# Floor track for an industrial robot (seventh axis), 6 m

**Who and why**
- Welding and handling cells where one jointed robot serves several stations in line.
- Aisles are narrow, and spatter and grinding dust ruin open running gear.

**Load and motion**
- Payload 500 kg, robot included, with its centre of mass up to 0.5 m to the side in normal work.
- Robot's emergency stop: 5 kN across the track, 1.5 m above its mounting face.
- 1.5 m/s and 2 m/s²; usable travel at least 4.2 m.
- Return to a taught point within ±0.15 mm.
- 10,000 km of travel in ten years; greasing at most twice a year.

**Space and site**
- Bay 6.7 m long; floor width at most 500 mm; robot mounting face at most 850 mm high.
- Concrete floor, up to 15 mm out of level.
- Crane lifts at most 500 kg and 3.5 m long.

**Must fit**
- Robot base: four M16 on 200 x 236 mm, two 12 mm pins on a diagonal of 200 x 150 mm.
- Supply 380 V three-phase, 3 kW for the axis; amplifier in the customer's cabinet at one end.
- To the robot: 20 mm power cable (bend radius at least 160 mm where it flexes), 12 mm signal cable, 8 mm air tube at 6 bar, and room for a 14 mm lead.

**Safety and service**
- A runaway at full speed, motor still pushing, must be stopped.
- Cell to ISO 10218-2: overtravel must remove drive power.
- Motor replaced without lifting the robot off.
- Running gear protected from spatter over the whole travel.

**Business**
- 100 tracks a year; works cost aim 14,000 euros.
- We are a medium-sized machine builder with sheet, welding, machining and paint shops. Foundries, moulders, gear cutters, heat treaters and large-machining firms are within reach.

---

### What the robot does to a narrow track

The emergency stop sizes the structure. At the robot's face it is 5 kN x 1.5 m = 7.5 kN m, or 16 kN at each bolt on one side (7.5 / 0.236 / 2). At the guides, 94 mm lower, it is 8.0 kN m. Normal work puts 4.9 kN of weight 0.5 m off line, and a stop can come while it is out there. Its 2.45 kN m then adds, which makes 10.4 kN m at the guides and 21 kN at each bolt (9.95 / 0.236 / 2). Accelerating about 650 kg at 2 m/s² takes 1.3 kN, plus drag and the motor's own inertia.

### Where the drive goes

A closed beam with the motor outside is simple to weld. But the covers are 380 mm wide and the motor flange 180 mm, so side by side they pass the 500 mm limit. A motor on the deck stands in the spatter and in the robot's way.

I therefore leave the beam open at the top and hang the motor under the carriage, between the walls. The reducer's shaft points up and the motor lies along the beam. Its flange passes the far wall's cross plates with a nominal 5.7 mm to spare, less up to 1.5 when the drive is set toward the rack. The price is a beam that can sway, so a 10 mm diaphragm ties the walls at every pair of feet. Its near leg is 79 mm deep and its far one is haunched behind the motor.

### Two sections, welded from stock

A 6 m beam would weigh about 700 kg, over the crane limit. Two 3 m sections come to about 350 kg each: tubes, side plates and seats make 88 kg/m, and diaphragms, frames and feet the rest.

Cast beds would damp better, but 200 long castings a year, with patterns, do not suit the cost aim. Each wall is a 60 x 120 x 6 top tube, a 4 mm web and a 50 x 100 x 4 bottom tube, in S235. Tubes are sawn and plates laser cut. After welding, each section is stress relieved, then its rail seats, rack edge and end faces are milled in one setting. That work goes out to a heat treater and a firm with a gantry mill.

The same 18 mm end frame serves all four section ends. Eight M16 bolts and two 16 mm dowels join the middle pair. Feet stand 150 mm either side of this splice, and one rack bridges it. The rail joints lie 960 mm away.

### Guides

Two profile rails stand 260 mm apart and carry six long blocks: a pair under the drive and a pair under each robot seat. In normal work the worst block takes 4.8 kN: 3.1 from the side offset (4.9 x 0.5 / 0.26 / 3), the rest from weight. With a shock factor of 1.5, a size 25 block rated at about 33 kN lasts (33 / 7.2)³ x 50 = 4,800 km. Size 30, at about 47 kN, lasts 14,000 km. The emergency stop puts about 12 kN on a block, or 15 with the load out to the side.

The carriage is a 30 mm milled S235 plate. Two 35 mm seats carry the robot, with an M12 screw on each side of each robot bolt.

### Thrust and speed

A ball screw is out. At 40 mm diameter over 5 m it whirls near 300 rpm, and with a 40 mm lead it must turn at 2,250. A rack comes in lengths and has no such limit.

The pinion has 30 teeth at 10 mm pitch, so it moves 300 mm a turn. Through a 10:1 reducer, 3,000 rpm gives 1.5 m/s. The 3 kW servo gives 14.3 x 10 x 0.97 / 0.04775 = 2.9 kN up to 1.0 m/s, and 1.9 kN continuously at full speed. Its 43 N m peak makes 417 N m at the reducer, which accepts 430 when accelerating, and 8.7 kN at the rack.

The pinion is 42CrMo4, hobbed and induction hardened, with only its bore and hub face ground, to save cost. An M12 screw and a 16 mm end washer clamp it. At 50 kN, friction on the shaft's shoulder carries about 0.15 x 50 x 23 = 170 N m, above the rated 139. The key takes the peaks.

The reducer hangs in a cradle. Two eccentrics, turned from above, move it 1.5 mm each way to set the backlash, and four screws then clamp it. With the cradle set fully toward the rack, it clears the far top tube by only 2.2 mm, so this gap must be checked on each welded beam.

### Covers and grease

Telescopic steel covers would have to close from 5.17 m to 246 mm, which means over 20 nested plates. Bellows of flame-resistant fabric do it in 80 folds, under spatter lamellas. A 125 ml lubricator feeds the six blocks and a felt pinion that greases the rack.

### Cables

A cable chain runs in a tray inside the beam. At R175 its loop stands 373 mm between pin lines, and the robot's power cable lies at 185 mm radius. R250 would add 150 mm and lift the robot's face to 885 mm, over the limit. Shelves and dividers give each cable its own lane, and clamps hold them at both ends. Sockets sit behind a window in one end plate and in the carriage's far skirt.

### Ends of travel

A runaway brings about 1.0 kJ of motion (0.73 from 650 kg at 1.5 m/s, the rest from the motor's rotor) and 8.7 kN x 74 mm = 0.65 kJ from the motor. One 2,040 J hydraulic absorber faces each way under the carriage. It meets a block held by two M16 screws and a dowel on a 25 mm ledge welded into the beam. The stops are sized for 31 kN, which acts 112 mm above the ledge and pulls 37 kN in the worse screw, or 233 MPa. Normally closed overtravel switches open 40 mm before contact.

### Assembly and service

Floor plates and studs are laid out first. The sections are lowered on, doweled, bolted, levelled and anchored. Trays, racks and rails follow; the 3.92 m rails weigh 17.5 kg and are carried by hand. The carriage, built on the bench, slides on from the near end. The pinion is then wound down through the deck, and cables and covers close the job. For a motor change, the carriage parks beside a hatch in the far wall.

### Check against the brief

- **Payload and emergency stop:** not shown yet, as only the loads are worked out here; the stresses in seats, beam, feet and floor plates must still be reckoned for both at once. The anchors' hold in the concrete, about 9 kN each from the stop alone and up to 12 with the load out to the side (9 + 2.45 / 0.396 / 2), is to be tested. Deck sway under 5 kN is estimated at 0.2 mm, to be tested. A robot that stops harder needs a wider track.
- **Speed:** met, 1.5 m/s. **Acceleration:** thrust is sufficient, at 1.3 kN for the mass and about 0.5 for the rotor against a peak of 8.7; drag is to be tested.
- **Travel:** met, 4,690 mm.
- **Length, width, height:** met, at 6,024 mm over the end plates, 452 mm over the floor plates, and 735 mm to the robot's face.
- **Repeatability:** to be tested. The reducer's 5 arcmin alone is 0.07 mm at the rack.
- **10,000 km:** met for the guides by calculation; rack, pinion, reducer, cable chain, cables and bellows to be tested. **Greasing interval:** to be tested.
- **Floor:** met, 19 mm of adjustment, but only 5 mm of it upward, so levelling starts from the highest spot.
- **Lifts:** met, 3.0 m and an estimated 350 kg, to be weighed.
- **Robot base, supply and services:** met, including the spare way and the bend radius in the chain. The power cable's fixed bends under the deck have only 60 mm radius, which its supplier must confirm.
- **Runaway:** the absorber's energy is met by calculation, 1.65 of 2.04 kJ. The ledge, its welds and the reducer must still be reckoned for the 31 kN blow, and the whole is to be tested.
- **Overtravel cut-off:** contacts provided, one at each end. Whether a single contact reaches the performance level for ISO 10218-2 must be worked out; to be tested with the cell's safety circuit.
- **Motor change:** the hatch allows it with the robot in place; to be tried. It works at one parking place only, and the motor must leave on its side to pass over the chain.
- **Spatter:** covered over the whole travel; fabric life to be tested.
- **Cost:** not costed, which must be done against the 14,000 euros before release. Stock tube, laser-cut plate, one end frame for four places, a pinion with unground teeth and catalogue units serve it.

Two more weak spots remain. The pinion overhangs its reducer, so peak thrust puts about 25 kN on the upper bearing, which the supplier must confirm. The chain's loop is fitted 23 mm higher than its links' stops ask; its maker has to approve that height, or the tow block must change.

The model that follows still loads the robot seats with the stop alone. I won't release it until the stop and the off-side weight have been reckoned together.

design.py (build123d, millimetres) builds the pieces and their assembly, and ends with product, the parts list, where each made piece names the folder of its shop programs. Its other words: bodies: what moves as one, the first standing still; joins: how the copies of a body hold; joints: a tree, each at 0 in the pose drawn; stops: copies that meet at the end of a range; couples: gears, screws, belts and cables; followers: pushed along until they touch; cables: drawn only; order: each copy with the way it comes from, and how far; show: about six seconds of the product at work; stands: false if it is held, hung or bolted down; mounted: what a wall, door or bench holds; limp: a chain's hinge; slings: cloth or cord fast to two bodies; part_of: the larger machine; carries: the load of its use; yearly: how many are made in a year; spec: the ratings, loads, sizes and flows of such a product; drives: what moves each axis; tools: tool points with their payload; unit: two parts of one bought reducer or screw. Part 1 of 3:

FILE: design.py
"""Seventh-axis floor track: two welded sections, one carriage, rack drive, covered by bellows."""
from collections import namedtuple
from math import acos, asin, cos, degrees, pi, radians, sin, tan

from build123d import *


# ---------------------------------------------------------------- sizes
# x runs along the track from the splice, y across from its middle, z up from the floor.
SIDES = (-1, 1)
LEAD_IN = 0.5
SHEET = 5

# Beam
SECTION_L, BEAM_HALF, BEAM_Z0, BEAM_Z1 = 3000, 170, 50, 610
TOP_W, TOP_H, BOTTOM_W, BOTTOM_H = 60, 120, 50, 100
TOP_WALL, TOP_R, BOTTOM_WALL, BOTTOM_R, WEB_T = 6, 10, 4, 8, 4
TOP_Y, TOP_Z = BEAM_HALF - TOP_W / 2, BEAM_Z1 - TOP_H / 2
WEB_Y, WEB_Z0, WEB_Z1 = 155, BEAM_Z0 + BOTTOM_H, BEAM_Z1 - TOP_H
FRAME_T, FRAME_R = 18, 10
VENT_D = 6.6  # through the end frames: the bottom chords breathe during welding and stress relief
CHORD_L = SECTION_L - 2 * FRAME_T
EAR_HALF, EAR_Z0, EAR_Z1, EAR_BOLT_Y = 200, 230, 450, 178
THROAT_HALF, BAY_HALF = BEAM_HALF - TOP_W, 130  # the drive runs between the walls
DIAPHRAGM_T, DIAPHRAGM_SLOT, SNIPE, TRAY_Z = 10, (204, 44), 8, 180
LEG_Y, LEG_R, SADDLE, HAUNCH, KNEE = -76, 6, 4, (95, 270), (108, 462)  # a deep leg beside the motor, a haunched one behind it
SERVICE_X, SERVICE_Z, SERVICE_L, SERVICE_H, SERVICE_R, SERVICE_LAP = 2175, 330, 390, 240, 25, 18  # hatch for the motor in the far wall
STRIP_H, STRIP_T, STRIP_Z, STRIP_SCREW_Z = 70, 8, 495, 512

# Feet
FOOT_PITCH, FEET = 450, 7
STATIONS = [FOOT_PITCH * (k - FEET // 2) for k in range(FEET)]
FOOT_L, FOOT_W, FOOT_T, FOOT_Z, STUD_OUT = 100, 52, 15, 62, 28
GUSSET_T, GUSSET_H, GUSSET_NOSE, GUSSET_X = 8, 68, 8, 40
FLOOR_L, FLOOR_W, FLOOR_T, FLOOR_Y, ANCHOR_X = 184, 76, 20, 188, 69
STUD_L = 100

# End plates
END_T, END_Z0, END_Z1, END_LOW_HALF = 12, 20, 780, 175
WINDOW_W, WINDOW_Z0, WINDOW_Z1, WINDOW_R = 160, 80, 295, 8
PANEL_W, PANEL_H, PANEL_Z, PANEL_SCREWS = 210, 164, 237, (186, 140)
PANEL_AT = {"switches": (-58, 20), "servo": (-15, 20), "spare": (22, 20), "encoder": (58, 20),
            "robot power": (-19, -33), "air": (27, -33), "robot signal": (60, -33)}
EARTH_Y, EARTH_Z, EARTH_BLOCK = 38, 130, (56, 30, 10)

# Guides: size 30 profile rail with long flanged blocks
RAIL_Y, RAIL_Z, RAIL_W, RAIL_H, RAIL_PITCH, RAIL_BORE = 130, 628, 28, 26, 80, (14, 12)
RAIL_LONG, RAIL_SHORT, CAP_T, CAP_TIGHT = 3920, 2000, 3.3, 0.2
BLOCK_L, BLOCK_BODY, BLOCK_W, BLOCK_WAIST, BLOCK_H, BLOCK_GAP, BLOCK_FLANGE = 120, 93, 90, 60, 42, 6, 16
BLOCK_SCREWS, GREASE_DROP = (52, 72), 8
BLOCKS = [(-205, 1), (-35, -1), (205, 1)]  # place along the carriage and end that is greased: a pair under the drive and under each robot seat
SEAT_Y, SEAT_W, SEAT_T, SHOULDER_H, SEAT_LONG, SEAT_SHORT = 108, 50, RAIL_Z - BEAM_Z1, 4, 1520, 1440
SEAT_RELIEF = 8  # above it, the seat's inner edge is milled as the rack's datum
GUIDE_W, GUIDE_H, GUIDE_T = 30, 15, 3

# Rack and pinion: module 3, helical, 10 mm from tooth to tooth
MODULE, TOOTH_PITCH, PRESSURE, BACKLASH = 3, 10, 20, 0.12
HELIX = degrees(acos(pi * MODULE / TOOTH_PITCH))
RACK_L, RACK_W, RACK_Z, RACK_HOLE_IN, RACK_SCREW_PITCH, RACK_DOWEL_IN, RACK_CHAMFER = 1000, 29, 598, 9, 125, 35, 2.5
RACK_SEAT_W, RACK_SEAT_H, RACK_SEAT_BAR = 20, 28, 30
PINION_TEETH, FELT_TEETH = 30, 18
PINION_R, FELT_R = (n * TOOTH_PITCH / 2 / pi for n in (PINION_TEETH, FELT_TEETH))
PITCH_LINE_Y, MESH_Z = SEAT_Y - RACK_W + MODULE, RACK_Z + RACK_W / 2
PINION_FACE, HUB_D, HUB_L = 31, 64, 39
SHAFT_D, SHAFT_L, SHAFT_SHOULDER = 40, 65, 18
KEY_W, KEY_H, KEY_L, KEY_SEAT, KEYWAY_TO = 12, 8, 63, 5, 23.3  # DIN 6885 A
PINION_TOP = SHAFT_SHOULDER + HUB_L + PINION_FACE
END_WASHER_D, END_WASHER_T = 54, 16  # bridges the pinion's bore under the screw's preload

# Carriage
CARRIAGE_X, CARRIAGE_L, CARRIAGE_W, CARRIAGE_T = 2345, 550, 374, 30
UNDER_Z = RAIL_Z + BLOCK_H
DECK_Z = UNDER_Z + CARRIAGE_T
SKIRT_T, SKIRT_H, SKIRT_SCREW_X = 3, 60, (-205, 0, 205)
FLANGE_Z1, FLANGE_SILL, FLANGE_SCREW_Y, FLANGE_SCREW_Z = 755, 660, (-135, -80, 80, 135), 682
ROBOT_X, ROBOT_GAP, ROBOT_HALF, ROBOT_CORNER, ROBOT_SEAT_H = 2430, 72, 158, 55, 35
ROBOT_BOLT, ROBOT_PIN = (100, 118), (100, 75)
ROBOT_SEAT_SCREWS, ROBOT_SEAT_DOWEL = [(88, 141), (124, 103)], (135, 30)  # a screw on each side of each of the robot's bolts
BOX_W, BOX_H, BOX_R, BOX_SCREWS = 96, 26, 6, 80
BOX_ROOM, BOX_ROOM_R, BOX_ROOM_H, PORT_D, PORT_X, PORT_Y = 76, 12, 22, 36, ROBOT_X - 16, -19
SEAL_OUT, SEAL_CORD, GROOVE_W, GROOVE_H = 2.5, 1.5, 2, 1.15
TERMINALS, TERMINAL_Y, TERMINAL_SCREW_X, TERMINAL_PITCH, TERMINAL_Z = (60, 20, 14), 24, 26, 7, 8  # beside the port
DUCT_STEPS = [(116, 40, 14), (136, 171, 20)]  # under the deck, for the robot's cables and for their sockets' nuts: width, from y, depth
DUCT_R, DUCT_Z, DUCT_KNEE_Y, DUCT_GRIP_Y, DUCT_GRIP_SCREW_X = 10, 671, 63, 100, (-23, 33)
HATCH_D, HATCH_T, HATCH_BORE, HATCH_SPIGOT, HATCH_PLAY, HATCH_CIRCLE = 134, 8, 104, 4, 0.3, 119
LUBE_X, LUBE_Y, LUBE_D, LUBE_H, LUBE_CAP_H = 2155, -72, 48, 165, 35
MANIFOLD, MANIFOLD_SCREW_X = (112, 24, 25), 50

# Grease lines under the deck
HOSE_D, HOSE_X, HOSE_Z, HOSE_SLOT = 4, range(-36, 37, 12), UNDER_Z - GREASE_DROP, (86, 14)
FITTING_D, FITTING_L, FITTING_IN, ELBOW_D, ELBOW_L, FELT_PORT = 10, 14, 6, 9, 16, 8
CLIP_L, CLIP_H, CLIP_PITCH, CLIP_SCREW_Y = 10, 12, 6, -17
CHEEK_CLIP, HATCH_CLIP, FRONT_CLIP_X, FRONT_CLIP_Y = (2260, -50), (2236, 75), (2365, 2462), 10
FAN_Y, FAN_PITCH, JOG_X, JOG_STEP, NEAR_TURN_X, FRONT_TURN_X = -22, 5, (2226, 2246), 2, 2216, (2498, 2508)
REAR_TURN_Y, MIDDLE_TURN_Y, FRONT_TURN_Y, ELBOW_TURN_Y = (-90, 98), (-80, 88), 72, 104

# Covers
GUIDE_Z = RAIL_Z + SHOULDER_H
COVER_HALF, COVER_Z0, COVER_Z1 = 190, GUIDE_Z + 1, 730  # the stiffeners slide on the guides and hold the fabric 1 above them
FLANGE_Z0 = GUIDE_Z + 4  # the steel flanges and frames clear the guides, which stay as welded
FOLDS, FOLD_DEPTH, FABRIC, STIFFENER_T = 80, 40, 0.6, 1
COVER_SCREW_Y, COVER_SCREW_Z = (-168, -55, 55, 168), 714
COVER_END, FLANGE_X = SECTION_L - SHEET, CARRIAGE_L / 2 + SHEET
LONG_COVER, SHORT_COVER = (COVER_END - s * CARRIAGE_X - FLANGE_X - SHEET for s in SIDES)

# Drive, hung under the carriage in a sliding cradle
DRIVE_X, DRIVE_Y, FELT_X, FELT_Y = 2175, PITCH_LINE_Y - PINION_R, 2315, PITCH_LINE_Y - FELT_R
PINION_Z = MESH_Z - PINION_FACE / 2 - HUB_L
DRIVE_Z = PINION_Z - SHAFT_SHOULDER
DRIVE_L, DRIVE_W, DRIVE_T = 190, 144, 22
CHEEK_T, CHEEK_W, CHEEK_H, CHEEK_X, CHEEK_Y, CHEEK_SCREW_Y = 20, 100, UNDER_Z - DRIVE_Z - DRIVE_T, 85, 15, 35
SLOT_PLAY, SLOT_SINK_W, SLOT_SINK = 4, 22, 13
JOURNAL_D, DISC_D, DISC_T, THROW, ECCENTRIC_PLAY, ECCENTRIC_HEX = 16, 22, 10, 1.5, 0.06, (13, 8)  # two eccentrics set the backlash from above
RATIO, GEAR_FLANGE, GEAR_FLANGE_T, GEAR_PILOT, GEAR_CIRCLE = 10, 140, 15, 130, 165  # 140 frame
MOTOR_DROP, MOTOR_OUT, CLAMP_SCREW = 170, 190, (148, 8, 24.5)
MOTOR_FLANGE, MOTOR_FLANGE_T, MOTOR_PILOT, MOTOR_CIRCLE, MOTOR_SHAFT_D, MOTOR_SHAFT_L = 180, 18, 114.3, 200, 35, 79  # 180 flange
MOTOR_L, BRAKE_L, ENCODER_L, PLUG_UP, PLUG_BACK, PLUG_SIDE = 160, 55, 35, 112, 100, 19

# Stops and switches
OVERTRAVEL, BUFFER_STROKE = 45, 74
TRAVEL = (-2 * CARRIAGE_X - OVERTRAVEL - BUFFER_STROKE, OVERTRAVEL + BUFFER_STROKE)
BUFFER_X, BUFFER_Y, BUFFER_Z = ROBOT_X, -75, 602
BUFFER_D, BUFFER_IN, BUFFER_L, BUTTON_D, BUTTON_T, ROD_D, RING_D, RING_T = 45, 46, 126, 35, 12, 14, 57, 9.5  # M45 x 1.5 shock absorber
BUMPER_L, BUMPER_W, BUMPER_H, BUMPER_SCREWS, BUMPER_REBATE = 100, 60, 110, (50, 30), (18, 8)
STOP_L, STOP_W, STOP_H, STOP_SCREW_X = 110, 40, 140, 36
STOP_X = [BUFFER_X + end + s * (BUMPER_L / 2 + BUFFER_L + STOP_L / 2) for s, end in zip(SIDES, TRAVEL)]
LEDGE_L, LEDGE_W, LEDGE_T = FOOT_PITCH - DIAPHRAGM_T, 100, 25
LEDGE_X, LEDGE_Y = (SECTION_L + STATIONS[-2] + STATIONS[-1]) / 2, LEDGE_W / 2 - WEB_Y
SWITCH, SWITCH_X, SWITCH_Y, SWITCH_SCREWS = (40, 49, 16), BUFFER_X - 30, -23, [(-12.5, -38), (12.5, -38)]
PLUNGER_OUT, ROLLER_D, SWITCH_PLUG_D, SWITCH_PLUG_L, SWITCH_PLUG_Y = 26, 12, 14, 30, -9
SWITCH_Z = [UNDER_Z - BUMPER_H - SWITCH[2] * (k + 0.5) for k in range(3)]
CAM_L, CAM_W, CAM_H, CAM_FOOT, CAM_RAMP, CAM_SCREW_X, CAM_SLOT = 192, 14, 12, 4, 30, 84, 12
SHIM_T = 3  # picked from 1 to 5, so that each cam's top is gauged from the rail within 0.3
CAM_TOP, CAM_LEAD = 120, 70  # a limit switch opens 40 before the absorber is touched, and stays open to the end of its stroke
PLUNGER_STROKE, PLUNGER_IN = 6, (0, 3, 0)
CAM_X = [SWITCH_X + d for d in (CAM_LEAD, 0, -2 * CARRIAGE_X - CAM_LEAD)]  # far limit, home, near limit

# Cable chain, 45 x 95 inside, with its tray and guard
LINK_PITCH, LINK_H, LINK_W, LINK_IN_H, LINK_IN_W, LINK_PIN, LINK_PLAY = 100, 64, 115, 45, 95, 24, 0.25
CHAIN_R, LINK_BEND = 175, 30  # the loop is fitted 23 higher than its links' stops ask
LINK_STOP = 2 * degrees(asin(LINK_PITCH / 2 / CHAIN_R))
CHAIN_X, CHAIN_Y, LINKS, LINKS_DOWN, CHAIN_END_L, CHAIN_SCREW_X, FLOAT = 200, 10, 31, 25, 70, 50, 14
SHELF_Z, DIVIDER_T, OUTER_DIVIDERS, INNER_DIVIDERS = 3.5, 2, (-37, -11, 10, 26), (-22, 20)
TRAY_L, TRAY_W, TRAY_H, TRAY_T, TRAY_R, TRAY_SCREW_Y = 1450, 156, 50, 2, 2, 66
GUARD_W, GUARD_T, GUARD_Y = 25, 3, SEAT_Y - RACK_W - 6
LEAF_ROOT = 34  # leaves room for the next link to bend
CHAIN_Z = TRAY_Z + TRAY_T + LINK_H / 2
TOW_L, TOW_W, TOW_SCREW_Y = 40, 80, 25


def link_heading(k, travel=0):
    """Degrees by which link k has risen round the loop, which moves at half the carriage's speed."""
    return min(max(LINK_BEND * (k - LINKS_DOWN + 1 - travel / (2 * LINK_PITCH)), 0), 180)


PINS = [Vector(CHAIN_X, CHAIN_Y, CHAIN_Z)]
for link in range(LINKS):
    PINS.append(PINS[-1] + Vector(LINK_PITCH, 0, 0).rotate(Axis.Y, -link_heading(link)))
TOW_X, TOW_H = PINS[-1].X - CHAIN_SCREW_X, UNDER_Z - PINS[-1].Z - LINK_H / 2

# Cables, their clamps and earth lugs
CABLE_D = {"servo": 14, "encoder": 9, "robot power": 20, "robot signal": 12, "air": 8, "spare": 14, "switches": 8, "earth": 6,
           "far limit": 5, "home": 5, "near limit": 5}
OUTER, INNER = -10, 13.5  # the chain's two tiers, from its pins toward the inside of the loop
LANES = {"earth": (-42, OUTER), "robot power": (-24, OUTER), "spare": (-1, OUTER), "air": (18, OUTER), "robot signal": (36, OUTER),
         "switches": (-40, INNER), "servo": (0, INNER), "encoder": (38, INNER)}
TRAY_LANES = {"switches": -55, "earth": -45, "robot power": -29, "servo": -9, "spare": 8, "air": 23, "robot signal": 37, "encoder": 52}
DUCT_LANES = {"robot power": -42, "spare": -6, "air": 20, "robot signal": 47}
PORT_AT = {"near limit": (-11, 0), "home": (-5, 6), "far limit": (0, -5), "switches": (8, -7)}
SHANK_D = {"robot power": 32, "servo": 25, "robot signal": 20, "encoder": 20, "spare": 18, "switches": 16, "air": 16}  # of the sockets
SHANK_L, SHANK_PLAY, SOCKET_NUT_T, SOCKET_NUT_FLATS = 14, 0.3, 4, {16: 19, 20: 24, 25: 30, 32: 36}
GRIP_L, GRIP_H, GRIP_X = 16, 26, [x - SECTION_L / 2 for x in (STATIONS[0], STATIONS[-1])]
TRAY_GRIP_W, DUCT_GRIP_W, TOW_GRIP_W, TOW_GRIP_H, TOW_GRIP_DROP, TOW_GRIP_SCREWS = 146, 112, 104, 92, 24, 24
GROMMET_H, GROMMET_LIP, GROMMET_TIGHT = 12, 3, 0.8
BOND_X, BOND_Y, LUG_L, LUG_T, LUG_BARREL = 2456, CHAIN_Y + LANES["earth"][0], 17, 1.1, 6.7

# ISO metric screws: pitch, clearance hole, cap head, its counterbore, key, spanner
Metric = namedtuple("Metric", "pitch clear head bore key flats")
M = {3: Metric(0.5, 3.4, 5.5, 6.5, 2.5, 5.5), 4: Metric(0.7, 4.5, 7, 8, 3, 7), 5: Metric(0.8, 5.5, 8.5, 10, 4, 8),
     6: Metric(1, 6.6, 10, 11, 5, 10), 8: Metric(1.25, 9, 13, 15, 6, 13), 10: Metric(1.5, 11, 16, 18, 8, 16),
     12: Metric(1.75, 13.5, 18, 20, 10, 18), 16: Metric(2, 17.5, 24, 26, 14, 24), 20: Metric(2.5, 22, 30, 33, 17, 30)}
NUT_H, THIN_NUT_H, HEX_HEAD_H, SUNK_HEAD, GLAND_PITCH, WASHER_T = {6: 5.2, 16: 14.8, 20: 18}, {20: 10}, {16: 10}, 2.24, 1.5, 2

# ---------------------------------------------------------------- hole patterns
UP, DOWN, AHEAD, BACK, FAR, NEAR = (0, 0, 1), (0, 0, -1), (1, 0, 0), (-1, 0, 0), (0, 1, 0), (0, -1, 0)
ON_BASE, HANGING = (Align.CENTER, Align.CENTER, Align.MIN), (Align.CENTER, Align.CENTER, Align.MAX)

# kind: drilled or reamed (size: diameter); clear, counterbored, countersunk or tapped (size: the thread)
# spare: pitches of drilled hole under a blind thread
Holes = namedtuple("Holes", "kind size at depth way blind sink pitch spare", defaults=(DOWN, False, 0, None, 3))


def grid(dx, dy, z, x=0, y=0):
    return [(x + a * dx / 2, y + b * dy / 2, z) for a in (SIDES if dx else [0]) for b in (SIDES if dy else [0])]


def circle_of_four(d, z, x=0, y=0):
    return grid(d * cos(pi / 4), d * cos(pi / 4), z, x, y)


def row(length, pitch, y, z):
    return [(pitch * (k + 0.5) - length / 2, y, z) for k in range(length // pitch)]


def pitch_of(holes):
    return holes.pitch or M[holes.size].pitch


def tap_drill(holes):
    """Diameter and depth of the drilled hole under a thread."""
    return round(holes.size - pitch_of(holes), 1), holes.depth + holes.spare * pitch_of(holes) * holes.blind


def rail_seat_holes(length):
    return {"rail": Holes("tapped", 8, row(length, RAIL_PITCH, RAIL_Y - SEAT_Y, SEAT_T), 13, blind=True, spare=2)}


def rack_holes(length):
    return Holes("counterbored", 8, row(length, RACK_SCREW_PITCH, -RACK_HOLE_IN, RACK_W), RACK_W, sink=9)


def socket_holes(places, thickness):
    return [Holes("drilled", SHANK_D[name] + SHANK_PLAY, [(*at, thickness)], thickness) for name, at in places.items()]


def cam_holes(side):
    at = [(x - side * SECTION_L / 2 + s * CAM_SCREW_X, TOP_W / 2, z - TOP_Z) for x, z in zip(CAM_X, SWITCH_Z) if x * side > 0 for s in SIDES]
    return Holes("tapped", 4, at, TOP_WALL, NEAR)


def cover_holes(kind, thickness):
    return Holes(kind, 4, [(y, COVER_SCREW_Z, thickness) for y in COVER_SCREW_Y], thickness)


# Places along the carriage plate, from its middle
ROBOT_U, DRIVE_U, LUBE_U, BUFFER_U, FELT_U, TOW_U, BOND_U, PORT_U = (
    x - CARRIAGE_X for x in (ROBOT_X, DRIVE_X, LUBE_X, BUFFER_X, FELT_X, TOW_X, BOND_X, PORT_X))
SKIRT_AT = {name: (-ROBOT_U - x, DUCT_Z - DECK_Z + SKIRT_H / 2) for name, x in DUCT_LANES.items()}
CLIPS = [Pos(*CHEEK_CLIP), Pos(*HATCH_CLIP) * Rot(0, 0, 90), *[Pos(x, FRONT_CLIP_Y) for x in FRONT_CLIP_X]]
STOP_U = [x - s * LEDGE_X for s, x in zip(SIDES, STOP_X)]  # each ledge is drilled for both ends
CRADLE_SLOTS = grid(2 * CHEEK_X, 2 * CHEEK_SCREW_Y, 0, DRIVE_U, CHEEK_Y)
EAR_Z = (EAR_Z0 + EAR_Z1) / 2
SERVICE_AT = (SERVICE_X - SECTION_L / 2, (WEB_Z0 + WEB_Z1) / 2 - SERVICE_Z)
SERVICE_HOLES = Holes("clear", 5, [p for dx in (0, SERVICE_L + SERVICE_LAP) for p in grid(dx, SERVICE_H + SERVICE_LAP, SKIRT_T)], SKIRT_T)
RACK_SEAT_HOLE_Y = SEAT_Y - RACK_HOLE_IN - THROAT_HALF + RACK_SEAT_W / 2

HOLES = {
    "strip_chord": {"cams": cam_holes(-1),
                    "strip": Holes("tapped", 4, [(x, -TOP_W / 2, STRIP_SCREW_Z - TOP_Z) for x in STATIONS], TOP_WALL, FAR)},
    "cam_chord": {"cams": cam_holes(1)},
    "side_strip": {"screws": Holes("countersunk", 4, [(x, STRIP_SCREW_Z - STRIP_Z, STRIP_T) for x in STATIONS], STRIP_T)},
    "diaphragm": {"tray": Holes("tapped", 5, [(CHAIN_Y + s * TRAY_SCREW_Y, TRAY_Z, DIAPHRAGM_T / 2) for s in SIDES], 12, NEAR, True)},
    "end_frame": {
        "splice": Holes("clear", 16, grid(2 * EAR_BOLT_Y, 150, FRAME_T, 0, EAR_Z) + [(y, 96, FRAME_T) for y in (-84, -28, 28, 84)], FRAME_T),
        "dowels": Holes("reamed", 16, grid(2 * EAR_BOLT_Y, 0, FRAME_T, 0, EAR_Z), FRAME_T),
        "plate": Holes("tapped", 12, grid(292, 255, FRAME_T, 0, 438), FRAME_T),
        "earth": Holes("tapped", 6, [(EARTH_Y, EARTH_Z, FRAME_T)], FRAME_T)},
    "end_plate": {"frame": Holes("countersunk", 12, grid(292, 255, END_T, 0, 438), END_T),
                  "cover": cover_holes("countersunk", END_T),
                  "panel": Holes("tapped", 5, grid(*PANEL_SCREWS, 0, 0, PANEL_Z), 6.5, UP, True)},
    "long_rail_seat": rail_seat_holes(SEAT_LONG),
    "short_rail_seat": rail_seat_holes(SEAT_SHORT),
    "rack_seat": {"rack": Holes("tapped", 8, row(RACK_L, RACK_SCREW_PITCH, RACK_SEAT_HOLE_Y, RACK_SEAT_H), 18, blind=True),
                  "dowels": Holes("reamed", 8, grid(2 * RACK_DOWEL_IN, 0, RACK_SEAT_H, 0, RACK_SEAT_HOLE_Y), 14, blind=True)},
    "floor_plate": {"stud": Holes("tapped", 20, [(0, BEAM_HALF + STUD_OUT - FLOOR_Y, FLOOR_T)], FLOOR_T),
                    "anchors": Holes("clear", 16, grid(2 * ANCHOR_X, 0, FLOOR_T, 0, BEAM_HALF + STUD_OUT - FLOOR_Y), FLOOR_T)},
    "stop_ledge": {"screws": Holes("tapped", 16, [p for x in STOP_U for p in grid(2 * STOP_SCREW_X, 0, LEDGE_T, x, BUFFER_Y - LEDGE_Y)], LEDGE_T),
                   "dowels": Holes("reamed", 16, [(x, BUFFER_Y - LEDGE_Y, LEDGE_T) for x in STOP_U], LEDGE_T)},
    "stop_block": {"screws": Holes("counterbored", 16, grid(2 * STOP_SCREW_X, 0, STOP_H), STOP_H, sink=22),
                   "dowel": Holes("reamed", 16, [(0, 0, 0)], 20, UP, True)},
    "service_web": {"cover": Holes("tapped", 5, [(x + SERVICE_AT[0], y + SERVICE_AT[1], WEB_T) for x, y, _ in SERVICE_HOLES.at], WEB_T)},
    "bellows_frame": {"screws": cover_holes("tapped", SHEET)},
    "carriage_plate": {
        "blocks": Holes("counterbored", 10, [p for x, _ in BLOCKS for s in SIDES for p in grid(*BLOCK_SCREWS, CARRIAGE_T, x, s * RAIL_Y)], CARRIAGE_T, sink=13),
        "buffer": Holes("counterbored", 12, grid(*BUMPER_SCREWS, CARRIAGE_T, BUFFER_U, BUFFER_Y), CARRIAGE_T, sink=13),
        "buffer dowels": Holes("reamed", 12, grid(0, BUMPER_SCREWS[1], 0, BUFFER_U, BUFFER_Y), 16, UP, True),
        "eccentrics": Holes("reamed", JOURNAL_D, grid(2 * CHEEK_X, 0, CARRIAGE_T, DRIVE_U, CHEEK_Y), CARRIAGE_T),
        "tow": Holes("counterbored", 6, grid(0, 2 * TOW_SCREW_Y, CARRIAGE_T, TOW_U, CHAIN_Y), CARRIAGE_T, sink=10),
        "clips": Holes("tapped", 4, [tuple((Pos(-CARRIAGE_X, 0) * clip * Pos(0, CLIP_SCREW_Y)).position) for clip in CLIPS], 10, UP, True),
        "duct clamp": Holes("tapped", 4, [(ROBOT_U + x, DUCT_GRIP_Y, DUCT_STEPS[0][2]) for x in DUCT_GRIP_SCREW_X], 10.5, UP, True),
        "seats": Holes("tapped", 12, [p for x, y in ROBOT_SEAT_SCREWS for p in grid(2 * x, 2 * y, CARRIAGE_T, ROBOT_U)], CARRIAGE_T),
        "dowels": Holes("reamed", 10, grid(2 * ROBOT_SEAT_DOWEL[0], 2 * ROBOT_SEAT_DOWEL[1], CARRIAGE_T, ROBOT_U), 14, blind=True),
        "hatch": Holes("tapped", 6, circle_of_four(HATCH_CIRCLE, CARRIAGE_T, DRIVE_U, DRIVE_Y), 14, blind=True),
        "manifold": Holes("tapped", 5, grid(2 * MANIFOLD_SCREW_X, 0, CARRIAGE_T, LUBE_U, LUBE_Y), 12, blind=True),
        "box": Holes("tapped", 4, grid(BOX_SCREWS, BOX_SCREWS, CARRIAGE_T, ROBOT_U), 11, blind=True),
        "terminals": Holes("tapped", 4, grid(2 * TERMINAL_SCREW_X, 0, CARRIAGE_T, ROBOT_U, TERMINAL_Y), 11, blind=True),
        "felt": Holes("tapped", 10, [(FELT_U, FELT_Y, 0)], 18, UP, True),
        "bond": Holes("tapped", 6, [(BOND_U, BOND_Y, 0)], 12, UP, True),
        **{f"flange {s}": Holes("tapped", 6, [(s * CARRIAGE_L / 2, y, FLANGE_SCREW_Z - UNDER_Z) for y in FLANGE_SCREW_Y], 13, (-s, 0, 0), True) for s in SIDES},
        **{f"skirt {s}": Holes("tapped", 5, [(x, s * CARRIAGE_W / 2, CARRIAGE_T / 2) for x in SKIRT_SCREW_X], 9, (0, -s, 0), True) for s in SIDES}},
    "robot_seat": {"screws": Holes("counterbored", 12, [p for x, y in ROBOT_SEAT_SCREWS for p in grid(0, 2 * y, ROBOT_SEAT_H, x)], ROBOT_SEAT_H, sink=13),
                   "pin": Holes("reamed", 12, [(*ROBOT_PIN, ROBOT_SEAT_H)], 19, blind=True),
                   "robot": Holes("tapped", 16, grid(0, 2 * ROBOT_BOLT[1], ROBOT_SEAT_H, ROBOT_BOLT[0]), ROBOT_SEAT_H),
                   "dowels": Holes("reamed", 10, grid(0, 2 * ROBOT_SEAT_DOWEL[1], 0, ROBOT_SEAT_DOWEL[0]), 12, UP, True)},
    "junction_box": {"screws": Holes("countersunk", 4, grid(BOX_SCREWS, BOX_SCREWS, BOX_H), BOX_H)},
    "drive_plate": {"reducer": Holes("tapped", 10, circle_of_four(GEAR_CIRCLE, 0), DRIVE_T, UP),
                    "cheeks": Holes("clear", 10, grid(2 * CHEEK_X, 2 * CHEEK_SCREW_Y, 0, 0, CHEEK_Y - DRIVE_Y), DRIVE_T, UP),
                    "dowels": Holes("reamed", 10, grid(2 * CHEEK_X, 0, 0, 0, CHEEK_Y - DRIVE_Y), DRIVE_T, UP)},
    "cheek": {"top": Holes("tapped", 10, grid(0, 2 * CHEEK_SCREW_Y, CHEEK_H), 21, blind=True),
              "bottom": Holes("tapped", 10, grid(0, 2 * CHEEK_SCREW_Y, 0), 21, UP, True),
              "dowel": Holes("reamed", 10, [(0, 0, 0)], 12, UP, True)},
    "buffer_block": {"screws": Holes("tapped", 12, grid(*BUMPER_SCREWS, BUMPER_H), 26, blind=True),
                     "dowels": Holes("reamed", 12, grid(0, BUMPER_SCREWS[1], BUMPER_H), 16, blind=True),
                     "switches": Holes("tapped", 5, [(x + SWITCH_X - BUFFER_X, y + SWITCH_Y - BUFFER_Y, 0) for x, y in SWITCH_SCREWS], 14, UP, True)},
    "tow_block": {"screws": Holes("clear", 6, grid(0, 2 * TOW_SCREW_Y, TOW_H), TOW_H),
                  "clamp": Holes("clear", 5, grid(0, TOW_GRIP_SCREWS, TOW_H / 2, TOW_L / 2), TOW_L, BACK)},
    "pinion_cover": {"screws": Holes("clear", 6, circle_of_four(HATCH_CIRCLE, HATCH_T), HATCH_T)},
}
BUFFER_THREAD = Holes("tapped", BUFFER_D, [(BUMPER_L / 2, 0, BUFFER_Z - UNDER_Z + BUMPER_H)], BUMPER_L, BACK, pitch=GLAND_PITCH)
VENT_HOLES = Holes("drilled", VENT_D, grid(2 * BEAM_HALF - BOTTOM_W, 0, FRAME_T, 0, BEAM_Z0 + BOTTOM_H / 2), FRAME_T)
# Clearance holes that are cut with the outline, and holes of bought parts
PANEL_HOLES = Holes("clear", 5, grid(*PANEL_SCREWS, SHEET), SHEET)
FLANGE_HOLES = Holes("clear", 6, [(y, FLANGE_SCREW_Z, SHEET) for y in FLANGE_SCREW_Y], SHEET)
SKIRT_HOLES = Holes("clear", 5, [(x, (SKIRT_H - CARRIAGE_T) / 2, SKIRT_T) for x in SKIRT_SCREW_X], SKIRT_T)
TRAY_HOLES = Holes("clear", 5, [(x - TRAY_L / 2, s * TRAY_SCREW_Y, TRAY_T) for x in STATIONS[4::2] for s in SIDES], TRAY_T)
BLOCK_HOLES = Holes("tapped", 10, grid(*BLOCK_SCREWS, BLOCK_H), BLOCK_FLANGE)
BLOCK_PORT = Holes("tapped", 6, [(BLOCK_L / 2, 0, BLOCK_H - GREASE_DROP)], 8, BACK)
AXLE_PORT = Holes("tapped", 6, [(0, -FELT_PORT, -GREASE_DROP)], 8, FAR)
GEAR_HOLES = Holes("clear", 10, circle_of_four(GEAR_CIRCLE, -GEAR_FLANGE_T), GEAR_FLANGE_T, UP)
ADAPTER_HOLES = Holes("tapped", 12, [(MOTOR_OUT, y, z - MOTOR_DROP) for y, z, _ in circle_of_four(MOTOR_CIRCLE, 0)], 20, BACK)
MOTOR_HOLES = Holes("clear", 12, circle_of_four(MOTOR_CIRCLE, -MOTOR_FLANGE_T), MOTOR_FLANGE_T, UP)
SHAFT_HOLE = Holes("tapped", 12, [(0, 0, SHAFT_SHOULDER + SHAFT_L)], 28, blind=True)
CLAMP_THREAD = Holes("tapped", 8, [(CLAMP_SCREW[0], -1, CLAMP_SCREW[2])], 30, NEAR)
MANIFOLD_HOLES = Holes("clear", 5, grid(2 * MANIFOLD_SCREW_X, 0, MANIFOLD[2]), MANIFOLD[2])
MANIFOLD_INLET = Holes("tapped", 12, [(0, 0, MANIFOLD[2])], 13, pitch=GLAND_PITCH)
MANIFOLD_OUTLETS = Holes("tapped", 6, [(x, 0, 0) for x in HOSE_X], 9, UP)
CLIP_HOLE = Holes("clear", 4, [(0, CLIP_SCREW_Y, -CLIP_H)], CLIP_H, UP)
FIXED_END_HOLES = Holes("clear", 5, grid(0, 2 * TRAY_SCREW_Y, -LINK_IN_H / 2, -CHAIN_SCREW_X), (LINK_H - LINK_IN_H) / 2)
MOVING_END_HOLES = Holes("tapped", 6, grid(0, 2 * TOW_SCREW_Y, LINK_H / 2, -CHAIN_SCREW_X), 11)
GRIP_HOLES = Holes("clear", 5, grid(0, 2 * TRAY_SCREW_Y, GRIP_H / 2), GRIP_H)
DUCT_GRIP_HOLES = Holes("clear", 4, [(0, x, -GRIP_H / 2) for x in DUCT_GRIP_SCREW_X], GRIP_H, UP)
TOW_GRIP_HOLES = Holes("tapped", 5, grid(0, TOW_GRIP_SCREWS, (LINK_H + TOW_H) / 2, GRIP_L / 2), GRIP_L, BACK)


def drill(*patterns):
    """Cuts hole patterns into the part that is being built."""
    for h in patterns:
        with Locations(*[Plane(p, z_dir=-Vector(h.way)) for p in h.at]):
            if h.kind == "counterbored":
                CounterBoreHole(M[h.size].clear / 2, M[h.size].bore / 2, h.sink, h.depth)
            elif h.kind == "countersunk":
                CounterSinkHole(M[h.size].clear / 2, SUNK_HEAD * h.size / 2, h.depth, 90)
            else:
                Hole((M[h.size].clear if h.kind == "clear" else h.size) / 2, h.depth)
            if h.kind == "tapped" and h.blind:
                Hole(tap_drill(h)[0] / 2, tap_drill(h)[1])


def mirrored(half):
    """The corners of an outline that is symmetric about the upright axis, from its right half."""
    return half + [(-u, v) for u, v in reversed(half)]


def turned(*corners):
    """A half section of (radius, height) corners, to revolve about z."""
    with BuildSketch(Plane.XZ) as half:
        Polygon(*corners, align=None)
    return half.sketch


def bar(length, width, height, holes, *more):
    with BuildPart() as part:
        Box(length, width, height, align=ON_BASE)
        drill(*HOLES[holes].values(), *more)
    return part.part


# ---------------------------------------------------------------- beam
def chord(width, height, wall, corner, *holes):
    with BuildPart() as part:
        with BuildSketch(Plane.YZ):
            RectangleRounded(width, height, corner)
            RectangleRounded(width - 2 * wall, height - 2 * wall, corner - wall, mode=Mode.SUBTRACT)
        extrude(amount=CHORD_L / 2, both=True)
        drill(*holes)
    return part.part


def make_bottom_chord():
    return chord(BOTTOM_W, BOTTOM_H, BOTTOM_WALL, BOTTOM_R)


def make_rack_chord():
    return chord(TOP_W, TOP_H, TOP_WALL, TOP_R)


def make_strip_chord():
    return chord(TOP_W, TOP_H, TOP_WALL, TOP_R, *HOLES["strip_chord"].values())


def make_cam_chord():
    return chord(TOP_W, TOP_H, TOP_WALL, TOP_R, *HOLES["cam_chord"].values())


def make_web():
    with BuildPart() as part:
        Box(CHORD_L, WEB_Z1 - WEB_Z0, WEB_T, align=ON_BASE)
    return part.part


def make_service_web():
    """With the carriage parked beside its window, the motor is unclamped, unscrewed and drawn out"""
    with BuildPart() as part:
        with BuildSketch():
            Rectangle(CHORD_L, WEB_Z1 - WEB_Z0)
            with Locations(SERVICE_AT):
                RectangleRounded(SERVICE_L, SERVICE_H, SERVICE_R, mode=Mode.SUBTRACT)
        extrude(amount=WEB_T)
        drill(*HOLES["service_web"].values())
    return part.part


def make_service_cover():
    return plate(SERVICE_L + 2 * SERVICE_LAP, SERVICE_H + 2 * SERVICE_LAP, SKIRT_T, SERVICE_HOLES)


def make_diaphragm():
    """Ties the two walls together at each pair of feet, braces them against sway and carries the chain tray"""
    inner, top = BEAM_HALF - BOTTOM_W, WEB_Z1 + SADDLE
    with BuildPart() as part:
        with BuildSketch() as outline:
            Polygon(*mirrored([(inner, BEAM_Z0 + BOTTOM_R), (inner, WEB_Z0), (WEB_Y - SNIPE, WEB_Z0), (WEB_Y, WEB_Z0 + SNIPE),
                               (WEB_Y, WEB_Z1 - SNIPE), (WEB_Y - SNIPE - SADDLE, top)]), align=None)
            Polygon((LEG_Y, top), (LEG_Y, TRAY_Z), (HAUNCH[0], TRAY_Z), (BAY_HALF, HAUNCH[1]), (BAY_HALF, KNEE[1]),
                    (KNEE[0], KNEE[1] + BAY_HALF - KNEE[0]), (KNEE[0], top), align=None, mode=Mode.SUBTRACT)
            fillet(outline.vertices().filter_by_position(Axis.Y, TRAY_Z - 1, KNEE[1] + 1), LEG_R)
            with Locations(*[(s * TOP_Y, TOP_Z) for s in SIDES]):
                RectangleRounded(TOP_W, TOP_H, TOP_R, mode=Mode.SUBTRACT)  # each leg cradles its chord's corner
            with Locations((0, BEAM_Z0 + BOTTOM_H / 2)):
                SlotOverall(*DIAPHRAGM_SLOT, mode=Mode.SUBTRACT)  # way for the key to the splice bolts
        extrude(amount=DIAPHRAGM_T)
        drill(*HOLES["diaphragm"].values())
    return part.part


def make_end_frame():
    """Closes each end of a section; takes the next section or an end plate."""
    with BuildPart() as part:
        with BuildSketch() as outline:
            Polygon(*mirrored([(BEAM_HALF, BEAM_Z0), (BEAM_HALF, EAR_Z0), (EAR_HALF, EAR_Z0), (EAR_HALF, EAR_Z1), (BEAM_HALF, EAR_Z1),
                               (BEAM_HALF, BEAM_Z1), (THROAT_HALF, BEAM_Z1), (THROAT_HALF, WEB_Z1), (BAY_HALF, WEB_Z1), (BAY_HALF, WEB_Z0)]), align=None)
            fillet([v for v in outline.vertices() if abs(v.X) == BAY_HALF or (abs(v.X) == BEAM_HALF and v.Y in (EAR_Z0, EAR_Z1))], FRAME_R)
        extrude(amount=FRAME_T)
        drill(*HOLES["end_frame"].values(), VENT_HOLES)
    return part.part


def rail_seat(length):
    """Flat with a shoulder for the rail and an edge for the rack; two lengths to a section, as the table is shorter than 3 m"""
    shoulder, foot = RAIL_Y + RAIL_W / 2 - SEAT_Y, THROAT_HALF - SEAT_Y
    with BuildPart() as part:
        with BuildSketch(Plane.YZ):
            Polygon((foot, 0), (SEAT_W, 0), (SEAT_W, SEAT_T + SHOULDER_H), (shoulder, SEAT_T + SHOULDER_H), (shoulder, SEAT_T), (0, SEAT_T),
                    (0, SEAT_RELIEF), (foot, SEAT_RELIEF), align=None)
        extrude(amount=length / 2, both=True)
        drill(*rail_seat_holes(length).values())
    return part.part


def make_long_rail_seat():
    return rail_seat(SEAT_LONG)


def make_short_rail_seat():
    return rail_seat(SEAT_SHORT)


def make_rack_seat():
    """Its top is milled as far as the rail seat's edge, which overhangs it."""
    with BuildPart() as part:
        Box(RACK_L, RACK_SEAT_W, RACK_SEAT_BAR, align=ON_BASE)
        with Locations((0, SEAT_Y - THROAT_HALF, RACK_SEAT_H)):
            Box(RACK_L, RACK_SEAT_W, RACK_SEAT_BAR, align=ON_BASE, mode=Mode.SUBTRACT)
        drill(*HOLES["rack_seat"].values())
    return part.part


def angle_bar(width, height, wall):
    with BuildPart() as part:
        with BuildSketch(Plane.YZ):
            Polygon((0, 0), (width, 0), (width, wall), (wall, wall), (wall, height), (0, height), align=None)
        extrude(amount=SECTION_L / 2, both=True)
    return part.part


def make_cover_guide():
    """Angle on which the bellows slide."""
    return angle_bar(GUIDE_W, GUIDE_H, GUIDE_T)


def make_chain_guard():
    """Angle under the rack: keeps the chain's upper run off the teeth, and catches their grease"""
    return angle_bar(GUARD_W, GUARD_W, GUARD_T)


def make_side_strip():
    return bar(CHORD_L, STRIP_H, STRIP_T, "side_strip")


def make_foot_plate():
    with BuildPart() as part:
        Box(FOOT_L, FOOT_W, FOOT_T, align=(Align.CENTER, Align.MIN, Align.MIN))
        drill(Holes("clear", 20, [(0, STUD_OUT, FOOT_T)], FOOT_T))
    return part.part


def make_gusset():
    toe = FOOT_W - GUSSET_NOSE / 2
    with BuildPart() as part:
        with BuildSketch():
            Polygon((0, 0), (toe, 0), (toe, GUSSET_NOSE), (GUSSET_NOSE, GUSSET_H), (0, GUSSET_H), align=None)
        extrude(amount=GUSSET_T)
    return part.part


def plate(length, width, thickness, *holes):
    with BuildPart() as part:
        with BuildSketch():
            RectangleRounded(length, width, 3)
        extrude(amount=thickness)
        drill(*holes)
    return part.part


def make_floor_plate():
    return plate(FLOOR_L, FLOOR_W, FLOOR_T, *HOLES["floor_plate"].values())


def make_end_plate():
    with BuildPart() as part:
        with BuildSketch() as outline:
            Polygon(*mirrored([(END_LOW_HALF, END_Z0), (END_LOW_HALF, EAR_Z0), (EAR_HALF, EAR_Z0), (EAR_HALF, END_Z1)]), align=None)
            fillet(outline.vertices(), 3)
            with Locations((0, (WINDOW_Z0 + WINDOW_Z1) / 2)):
                RectangleRounded(WINDOW_W, WINDOW_Z1 - WINDOW_Z0, WINDOW_R, mode=Mode.SUBTRACT)
        extrude(amount=END_T)
        drill(*HOLES["end_plate"].values())
    return part.part


def make_connector_plate():
    return plate(PANEL_W, PANEL_H, SHEET, PANEL_HOLES, *socket_holes(PANEL_AT, SHEET))


def make_blanking_plate():
    return plate(PANEL_W, PANEL_H, SHEET, PANEL_HOLES)


def make_chain_tray():
    with BuildPart() as part:
        with BuildSketch(Plane.YZ) as profile:
            Polygon(*mirrored([(TRAY_W / 2, 0), (TRAY_W / 2, TRAY_H), (TRAY_W / 2 - TRAY_T, TRAY_H), (TRAY_W / 2 - TRAY_T, TRAY_T)]), align=None)
            fillet(profile.vertices().group_by(Axis.Y)[1], TRAY_R)
            fillet(profile.vertices().group_by(Axis.Y)[0], TRAY_R + TRAY_T)
        extrude(amount=TRAY_L / 2, both=True)
        drill(TRAY_HOLES)
    return part.part


def make_stop_ledge():
    """Welded to the top chord, the web and the last two diaphragms, which take a crash down to the feet"""
    return bar(LEDGE_L, LEDGE_W, LEDGE_T, "stop_ledge")


def make_stop_block():
    return bar(STOP_L, STOP_W, STOP_H, "stop_block")


def make_switch_cam():
    ramp = (CAM_H - CAM_FOOT) / tan(radians(CAM_RAMP))
    with BuildPart() as part:
        with BuildSketch() as profile:
            Polygon(*mirrored([(CAM_L / 2, 0), (CAM_L / 2, CAM_FOOT), (CAM_TOP / 2 + ramp, CAM_FOOT), (CAM_TOP / 2, CAM_H)]), align=None)
            fillet([v for v in profile.vertices() if abs(v.X) < CAM_L / 2], ROLLER_D / 2)
        extrude(amount=CAM_W / 2, both=True)
        with BuildSketch(Plane.XZ):
            with GridLocations(2 * CAM_SCREW_X, 0, 2, 1):
                SlotOverall(CAM_SLOT, M[4].clear)
        extrude(amount=-CAM_FOOT, mode=Mode.SUBTRACT)
    return part.part


def make_cam_shim():
    return plate(CAM_L, CAM_W, SHIM_T, Holes("clear", 4, grid(2 * CAM_SCREW_X, 0, SHIM_T), SHIM_T))


# ---------------------------------------------------------------- carriage
def duct_outline(width, start):
    """A pocket in the deck's underside that runs out through its far edge."""
    end = CARRIAGE_W / 2 + DUCT_R
    with BuildSketch() as outline:
        with Locations((ROBOT_U, (start + end) / 2)):
            RectangleRounded(width, end - start, DUCT_R)
    return outline.sketch


def make_carriage_plate():
    with BuildPart() as part:
        Box(CARRIAGE_L, CARRIAGE_W, CARRIAGE_T, align=ON_BASE)
        with Locations((0, CARRIAGE_W / 2)):  # shoulder for the blocks on the rack's side
            Box(CARRIAGE_L, (CARRIAGE_W - BLOCK_W) / 2 - RAIL_Y, SHOULDER_H, align=(Align.CENTER, Align.MAX, Align.MAX))
        for x, y, d in ((DRIVE_U, DRIVE_Y, HATCH_BORE), (PORT_U, PORT_Y, PORT_D)):
            with Locations((x, y, CARRIAGE_T)):
                CounterSinkHole(d / 2, d / 2 + LEAD_IN, CARRIAGE_T, 90)
        for width, depth in ((M[10].clear, CARRIAGE_T), (SLOT_SINK_W, SLOT_SINK)):
            with BuildSketch(Plane.XY.offset(CARRIAGE_T)):
                with Locations(*CRADLE_SLOTS):
                    SlotCenterToCenter(SLOT_PLAY, width, rotation=90)
            extrude(amount=-depth, mode=Mode.SUBTRACT)
        with BuildSketch():
            with Locations((LUBE_U, LUBE_Y)):
                SlotOverall(*HOSE_SLOT)  # for the distributor's fittings
        extrude(amount=CARRIAGE_T, mode=Mode.SUBTRACT)
        for width, start, depth in DUCT_STEPS:
            extrude(duct_outline(width, start), amount=depth, both=True, mode=Mode.SUBTRACT)
        drill(*HOLES["carriage_plate"].values())
    return part.part


def make_skirt():
    return plate(CARRIAGE_L, SKIRT_H, SKIRT_T, SKIRT_HOLES)


def make_socket_skirt():
    """The far skirt carries the robot's sockets, clear of its base"""
    return plate(CARRIAGE_L, SKIRT_H, SKIRT_T, SKIRT_HOLES, *socket_holes(SKIRT_AT, SKIRT_T))


def arch(outer, inner, top=None, sill=None, foot=COVER_Z0):
    """The corners of the covers' section, between two depths under their skin."""
    return mirrored([(COVER_HALF - inner, sill or COVER_Z1 - inner), (COVER_HALF - inner, foot),
                     (COVER_HALF - outer, foot), (COVER_HALF - outer, top or COVER_Z1 - outer)])


def make_cover_flange():
    with BuildPart() as part:
        with BuildSketch() as outline:
            Polygon(*arch(0, FOLD_DEPTH, FLANGE_Z1, FLANGE_SILL, FLANGE_Z0), align=None)
            fillet(outline.vertices(), 3)
        extrude(amount=SHEET)
        drill(FLANGE_HOLES, cover_holes("clear", SHEET))
    return part.part


def make_bellows_frame():
    with BuildPart() as part:
        with BuildSketch():
            Polygon(*arch(0, FOLD_DEPTH, foot=FLANGE_Z0), align=None)
        extrude(amount=SHEET)
        drill(*HOLES["bellows_frame"].values())
    return part.part


def make_robot_seat():
    with BuildPart() as part:
        with BuildSketch() as outline:
            with Locations(((ROBOT_GAP + ROBOT_HALF) / 2, 0)):
                Rectangle(ROBOT_HALF - ROBOT_GAP, 2 * ROBOT_HALF)
            chamfer(outline.vertices().group_by(Axis.X)[-1], ROBOT_CORNER)
            fillet(outline.vertices(), 5)
        extrude(amount=ROBOT_SEAT_H)
        drill(*HOLES["robot_seat"].values())
    return part.part


SEAL_LINE = RectangleRounded(BOX_ROOM + 2 * SEAL_OUT, BOX_ROOM + 2 * SEAL_OUT, BOX_ROOM_R + SEAL_OUT).wire()


def make_junction_box():
    with BuildPart() as part:
        with BuildSketch():
            RectangleRounded(BOX_W, BOX_W, BOX_R)
        extrude(amount=BOX_H)
        with BuildSketch():
            RectangleRounded(BOX_ROOM, BOX_ROOM, BOX_ROOM_R)
        extrude(amount=BOX_ROOM_H, mode=Mode.SUBTRACT)
        with BuildSketch():
            for out, mode in ((SEAL_OUT + GROOVE_W / 2, Mode.ADD), (SEAL_OUT - GROOVE_W / 2, Mode.SUBTRACT)):
                RectangleRounded(BOX_ROOM + 2 * out, BOX_ROOM + 2 * out, BOX_ROOM_R + out, mode=mode)
        extrude(amount=GROOVE_H, mode=Mode.SUBTRACT)
        drill(*HOLES["junction_box"].values())
    return part.part


def make_pinion_cover():
    with BuildPart() as part:
        Cylinder(HATCH_D / 2, HATCH_T, align=ON_BASE)
        Cylinder((HATCH_BORE - HATCH_PLAY) / 2, HATCH_SPIGOT, align=HANGING)
        rims = part.edges().filter_by(GeomType.CIRCLE).sort_by(Axis.Z)
        chamfer([rims[0], rims[-1]], 2 * LEAD_IN)
        drill(*HOLES["pinion_cover"].values())
    return part.part


def make_drive_plate():
    with BuildPart() as part:
        with BuildSketch():
            RectangleRounded(DRIVE_L, DRIVE_W, 2)
        extrude(amount=DRIVE_T)
        with Locations(Plane(origin=(0, 0, 0), z_dir=DOWN)):
            CounterSinkHole(GEAR_PILOT / 2, GEAR_PILOT / 2 + LEAD_IN, DRIVE_T, 90)  # H7, for the reducer's pilot
        drill(*HOLES["drive_plate"].values())
    return part.part


def make_cheek():
    with BuildPart() as part:
        Box(CHEEK_T, CHEEK_W, CHEEK_H, align=ON_BASE)
        with Locations((0, 0, CHEEK_H)):
            Box(CHEEK_T, DISC_D, DISC_T + LEAD_IN, align=HANGING, mode=Mode.SUBTRACT)  # groove for the eccentric's disc
        drill(*HOLES["cheek"].values())
    return part.part


def make_eccentric():
    """Turns in the deck; its disc, captive in a cheek, moves the cradle to or from the rack until the cradle screws clamp it."""
    flats, high = ECCENTRIC_HEX
    with BuildPart() as part:
        Cylinder((JOURNAL_D - ECCENTRIC_PLAY) / 2, CARRIAGE_T, align=ON_BASE)
        with Locations((THROW, 0)):
            Cylinder((DISC_D - ECCENTRIC_PLAY) / 2, DISC_T, align=HANGING)
        chamfer(part.edges().sort_by(Axis.Z)[0], LEAD_IN)
        with BuildSketch(Plane.XY.offset(CARRIAGE_T)):
            RegularPolygon(flats / 2, 6, major_radius=False)
        extrude(amount=high)
    return part.part


def make_buffer_block():
    with BuildPart() as part:
        Box(BUMPER_L, BUMPER_W, BUMPER_H, align=ON_BASE)
        with Locations((0, -BUMPER_W / 2)):
            Box(BUMPER_L, *BUMPER_REBATE, align=(Align.CENTER, Align.MIN, Align.MIN), mode=Mode.SUBTRACT)  # clears the top cam
        drill(*HOLES["buffer_block"].values(), BUFFER_THREAD)
    return part.part


def make_tow_block():
    return bar(TOW_L, TOW_W, TOW_H, "tow_block")

def helical_rim(teeth, face, z0, backlash):
    """Left-hand involute teeth from z0 up; at z0 a tooth points along +x."""
    radius = teeth * TOOTH_PITCH / 2 / pi
    slope = tan(radians(PRESSURE)) / cos(radians(HELIX))
    base, root, tip = radius / (1 + slope**2) ** 0.5, radius - 1.25 * MODULE, radius + MODULE

    def involute(r):
        angle = acos(min(base / r, 1))
        return tan(angle) - angle

    def flank(r, tooth, side):
        angle = 2 * pi * tooth / teeth + side * ((TOOTH_PITCH / 2 - backlash) / 2 / radius + involute(radius) - involute(r))
        return r * cos(angle), r * sin(angle)

    radii = [base + (tip - base) * (k / 5) ** 1.5 for k in range(6)]
    with BuildSketch(Plane.XY.offset(z0)) as outline:
        with BuildLine():
            for k in range(teeth):
                for side in SIDES:
                    Spline(*[flank(r, k, side) for r in radii])
                Line(flank(tip, k, -1), flank(tip, k, 1))
                Polyline(flank(base, k, 1), flank(root, k, 1), flank(root, k + 1, -1), flank(base, k + 1, -1))
        make_face()
    return Solid.extrude_linear_with_rotation(outline.sketch.face(), (0, 0, z0), (0, 0, face), -twist(face, radius))


def twist(height, radius):
    return degrees(height * tan(radians(HELIX)) / radius)


def make_pinion():
    """Flanks are hobbed and induction hardened, with backlash in place of gear grinding"""
    with BuildPart() as part:
        Cylinder(HUB_D / 2, HUB_L, align=ON_BASE)
        chamfer(part.edges().sort_by(Axis.Z)[0], 2 * LEAD_IN)
        add(helical_rim(PINION_TEETH, PINION_FACE, HUB_L, BACKLASH))
        with Locations(Plane(origin=(0, 0, 0), z_dir=DOWN), Plane.XY.offset(HUB_L + PINION_FACE)):
            CounterSinkHole(SHAFT_D / 2, SHAFT_D / 2 + 2 * LEAD_IN, HUB_L, 90)
        Box(KEYWAY_TO, KEY_W, HUB_L + PINION_FACE, align=(Align.MIN, Align.CENTER, Align.MIN), mode=Mode.SUBTRACT)
    return part.part


def make_end_washer():
    with BuildPart() as part:
        Cylinder(END_WASHER_D / 2, END_WASHER_T, align=ON_BASE)
        chamfer(part.edges().sort_by(Axis.Z)[-1], 2 * LEAD_IN)
        Hole(M[12].clear / 2)
    return part.part


# ---------------------------------------------------------------- bought units
def rail_profile(gap=0):
    half, waist = RAIL_W / 2, RAIL_W / 2 - 4
    with BuildSketch(Plane.YZ) as profile:
        Polygon(*mirrored([(half, 0), (half, 7), (waist, 11), (waist, 15), (half, 19), (half, 23), (half - 3, RAIL_H)]), align=None)
        if gap:
            offset(amount=gap, kind=Kind.INTERSECTION)
    return profile.sketch


def rail(length):
    with BuildPart() as part:
        extrude(rail_profile(), amount=length / 2, both=True)
        with Locations(*row(length, RAIL_PITCH, 0, RAIL_H)):
            CounterBoreHole(M[8].clear / 2, RAIL_BORE[0] / 2, RAIL_BORE[1], RAIL_H)
    return part.part


def make_long_rail():
    return rail(RAIL_LONG)


def make_short_rail():
    return rail(RAIL_SHORT)


def make_runner_block():
    """Steel body, ball-return caps, screwed end seals and grease ports; its origin is on the rail's underside."""
    with BuildPart() as part:
        with Locations((0, 0, BLOCK_H)):
            Box(BLOCK_BODY, BLOCK_W, BLOCK_FLANGE, align=HANGING)
        with Locations((0, 0, BLOCK_GAP)):
            for length, less in ((BLOCK_BODY, 0), (BLOCK_L - 4, 1), (BLOCK_L, 2)):
                Box(length, BLOCK_WAIST - less, BLOCK_H - BLOCK_GAP - less, align=ON_BASE)
        with Locations(*[Plane((end * BLOCK_L / 2, s * 22, z), z_dir=(end, 0, 0)) for end in SIDES for s in SIDES for z in (13, 33)]):
            Cylinder(2.8, 1.5, align=ON_BASE)
        with Locations(*[Plane((end * 52, s * (BLOCK_WAIST - 1) / 2, BLOCK_H - GREASE_DROP), z_dir=(0, s, 0)) for end in SIDES for s in SIDES]):
            Hole(2.5, 2)
        extrude(rail_profile(0.02), amount=BLOCK_L, both=True, mode=Mode.SUBTRACT)
        drill(BLOCK_HOLES, BLOCK_PORT)
    return part.part


def rack(length):
    """Right-hand helical rack; its back is at y = 0 and its teeth point to -y."""
    slope, lean = tan(radians(PRESSURE)) / cos(radians(HELIX)), RACK_W * tan(radians(HELIX))
    with BuildPart() as part:
        Box(length, RACK_W, RACK_W, align=(Align.CENTER, Align.MAX, Align.MIN))
        chamfer(part.edges().filter_by(Axis.X).group_by(Axis.Y)[-1].sort_by(Axis.Z)[0], RACK_CHAMFER)
        with BuildSketch():
            with Locations(*[(x - lean / 2, y) for x, y, _ in row(length + 2 * TOOTH_PITCH, TOOTH_PITCH, MODULE - RACK_W, 0)]):
                Polygon(*mirrored([(TOOTH_PITCH / 4 - depth * slope, depth) for depth in (-1.25 * MODULE, 1.25 * MODULE)]), align=None)
        extrude(amount=RACK_W / cos(radians(HELIX)), dir=(sin(radians(HELIX)), 0, cos(radians(HELIX))), mode=Mode.SUBTRACT)
        drill(rack_holes(length), Holes("reamed", 8, grid(length - 2 * RACK_DOWEL_IN, 0, RACK_W, 0, -RACK_HOLE_IN), RACK_W))
    return part.part


def make_rack():
    return rack(RACK_L)


def make_short_rack():
    return rack(RACK_L // 2)


def revolved(*corners):
    with BuildPart() as part:
        revolve(turned(*corners), Axis.Z)
    return part.part


def ring(bore, outside, height):
    return revolved((bore / 2, 0), (outside / 2, 0), (outside / 2, height), (bore / 2, height))


def make_reducer_housing():
    with BuildPart() as part:
        with BuildSketch():
            RectangleRounded(GEAR_FLANGE, GEAR_FLANGE, 8)
        extrude(amount=-GEAR_FLANGE_T)
        pilot = GEAR_PILOT / 2 - 0.02
        revolve(turned((0, -240), (60, -240), (67.5, -232), (67.5, 0), (pilot, 0), (pilot, 14), (pilot - 1, 15), (0, 15)), Axis.Z)
        inlet = Plane((MOTOR_OUT, 0, -MOTOR_DROP), x_dir=FAR, z_dir=BACK)
        with BuildSketch(inlet):
            RectangleRounded(MOTOR_FLANGE, MOTOR_FLANGE, 12)
        extrude(amount=ADAPTER_HOLES.depth)
        with Locations(inlet):
            Cylinder(65, 85, align=ON_BASE)
            Cylinder(48, MOTOR_OUT, align=ON_BASE)
            for d, depth in ((MOTOR_PILOT + 0.04, 5), (82, 90), (36, MOTOR_OUT)):
                Hole(d / 2, depth)
        revolve(turned((0, -228), (57.5, -228), (57.5, -65), (45, -65), (45, 5), (25.1, 5), (25.1, 15), (0, 15)), Axis.Z, mode=Mode.SUBTRACT)
        with Locations(Plane((CLAMP_SCREW[0], 45, CLAMP_SCREW[2] - MOTOR_DROP), z_dir=FAR)):
            Hole(8, 25)  # way for the key from the service hatch to the clamp screw
        drill(GEAR_HOLES, ADAPTER_HOLES)
    return part.part


def make_reducer_output():
    """Keyed shaft, planet carrier and crown wheel, without their teeth"""
    shaft, top = SHAFT_D / 2 - 0.01, SHAFT_SHOULDER + SHAFT_L
    with BuildPart() as part:
        revolve(turned((0, -138), (31.5, -138), (49.5, -120), (49.5, -114), (20, -114), (20, -108), (53, -108), (53, -66), (24.98, -66),
                       (24.98, SHAFT_SHOULDER), (shaft, SHAFT_SHOULDER), (shaft, top - 1), (shaft - 1, top), (0, top)), Axis.Z)
        with BuildSketch(Plane.YZ.offset(SHAFT_D / 2 - KEY_SEAT)):
            with Locations((0, PINION_TOP)):
                SlotOverall(2 * KEY_L, KEY_W, rotation=90)
        extrude(amount=KEY_H, mode=Mode.SUBTRACT)
        drill(SHAFT_HOLE)
    return part.part


def make_reducer_input():
    """Bevel pinion, without its teeth, on a slit hub that grips the motor shaft"""
    with BuildPart() as part:
        with BuildSketch():
            Polygon((32, 0), (110, 0), (110, MOTOR_SHAFT_D / 2), (159, MOTOR_SHAFT_D / 2), (160, MOTOR_SHAFT_D / 2 + 1), (160, 37),
                    (101, 37), (101, 17.98), (50, 17.98), (50, 26), (46, 26), (46, 31.5), (32, 31.5), align=None)
        revolve(axis=Axis.X)
        with Locations((CLAMP_SCREW[0], 0, 0)):
            Box(50, 2, 40, align=ON_BASE, mode=Mode.SUBTRACT)
        drill(CLAMP_THREAD, Holes("counterbored", 8, [(CLAMP_SCREW[0], 37, CLAMP_SCREW[2])], 37, NEAR, sink=37 - CLAMP_SCREW[1]))
    return part.part
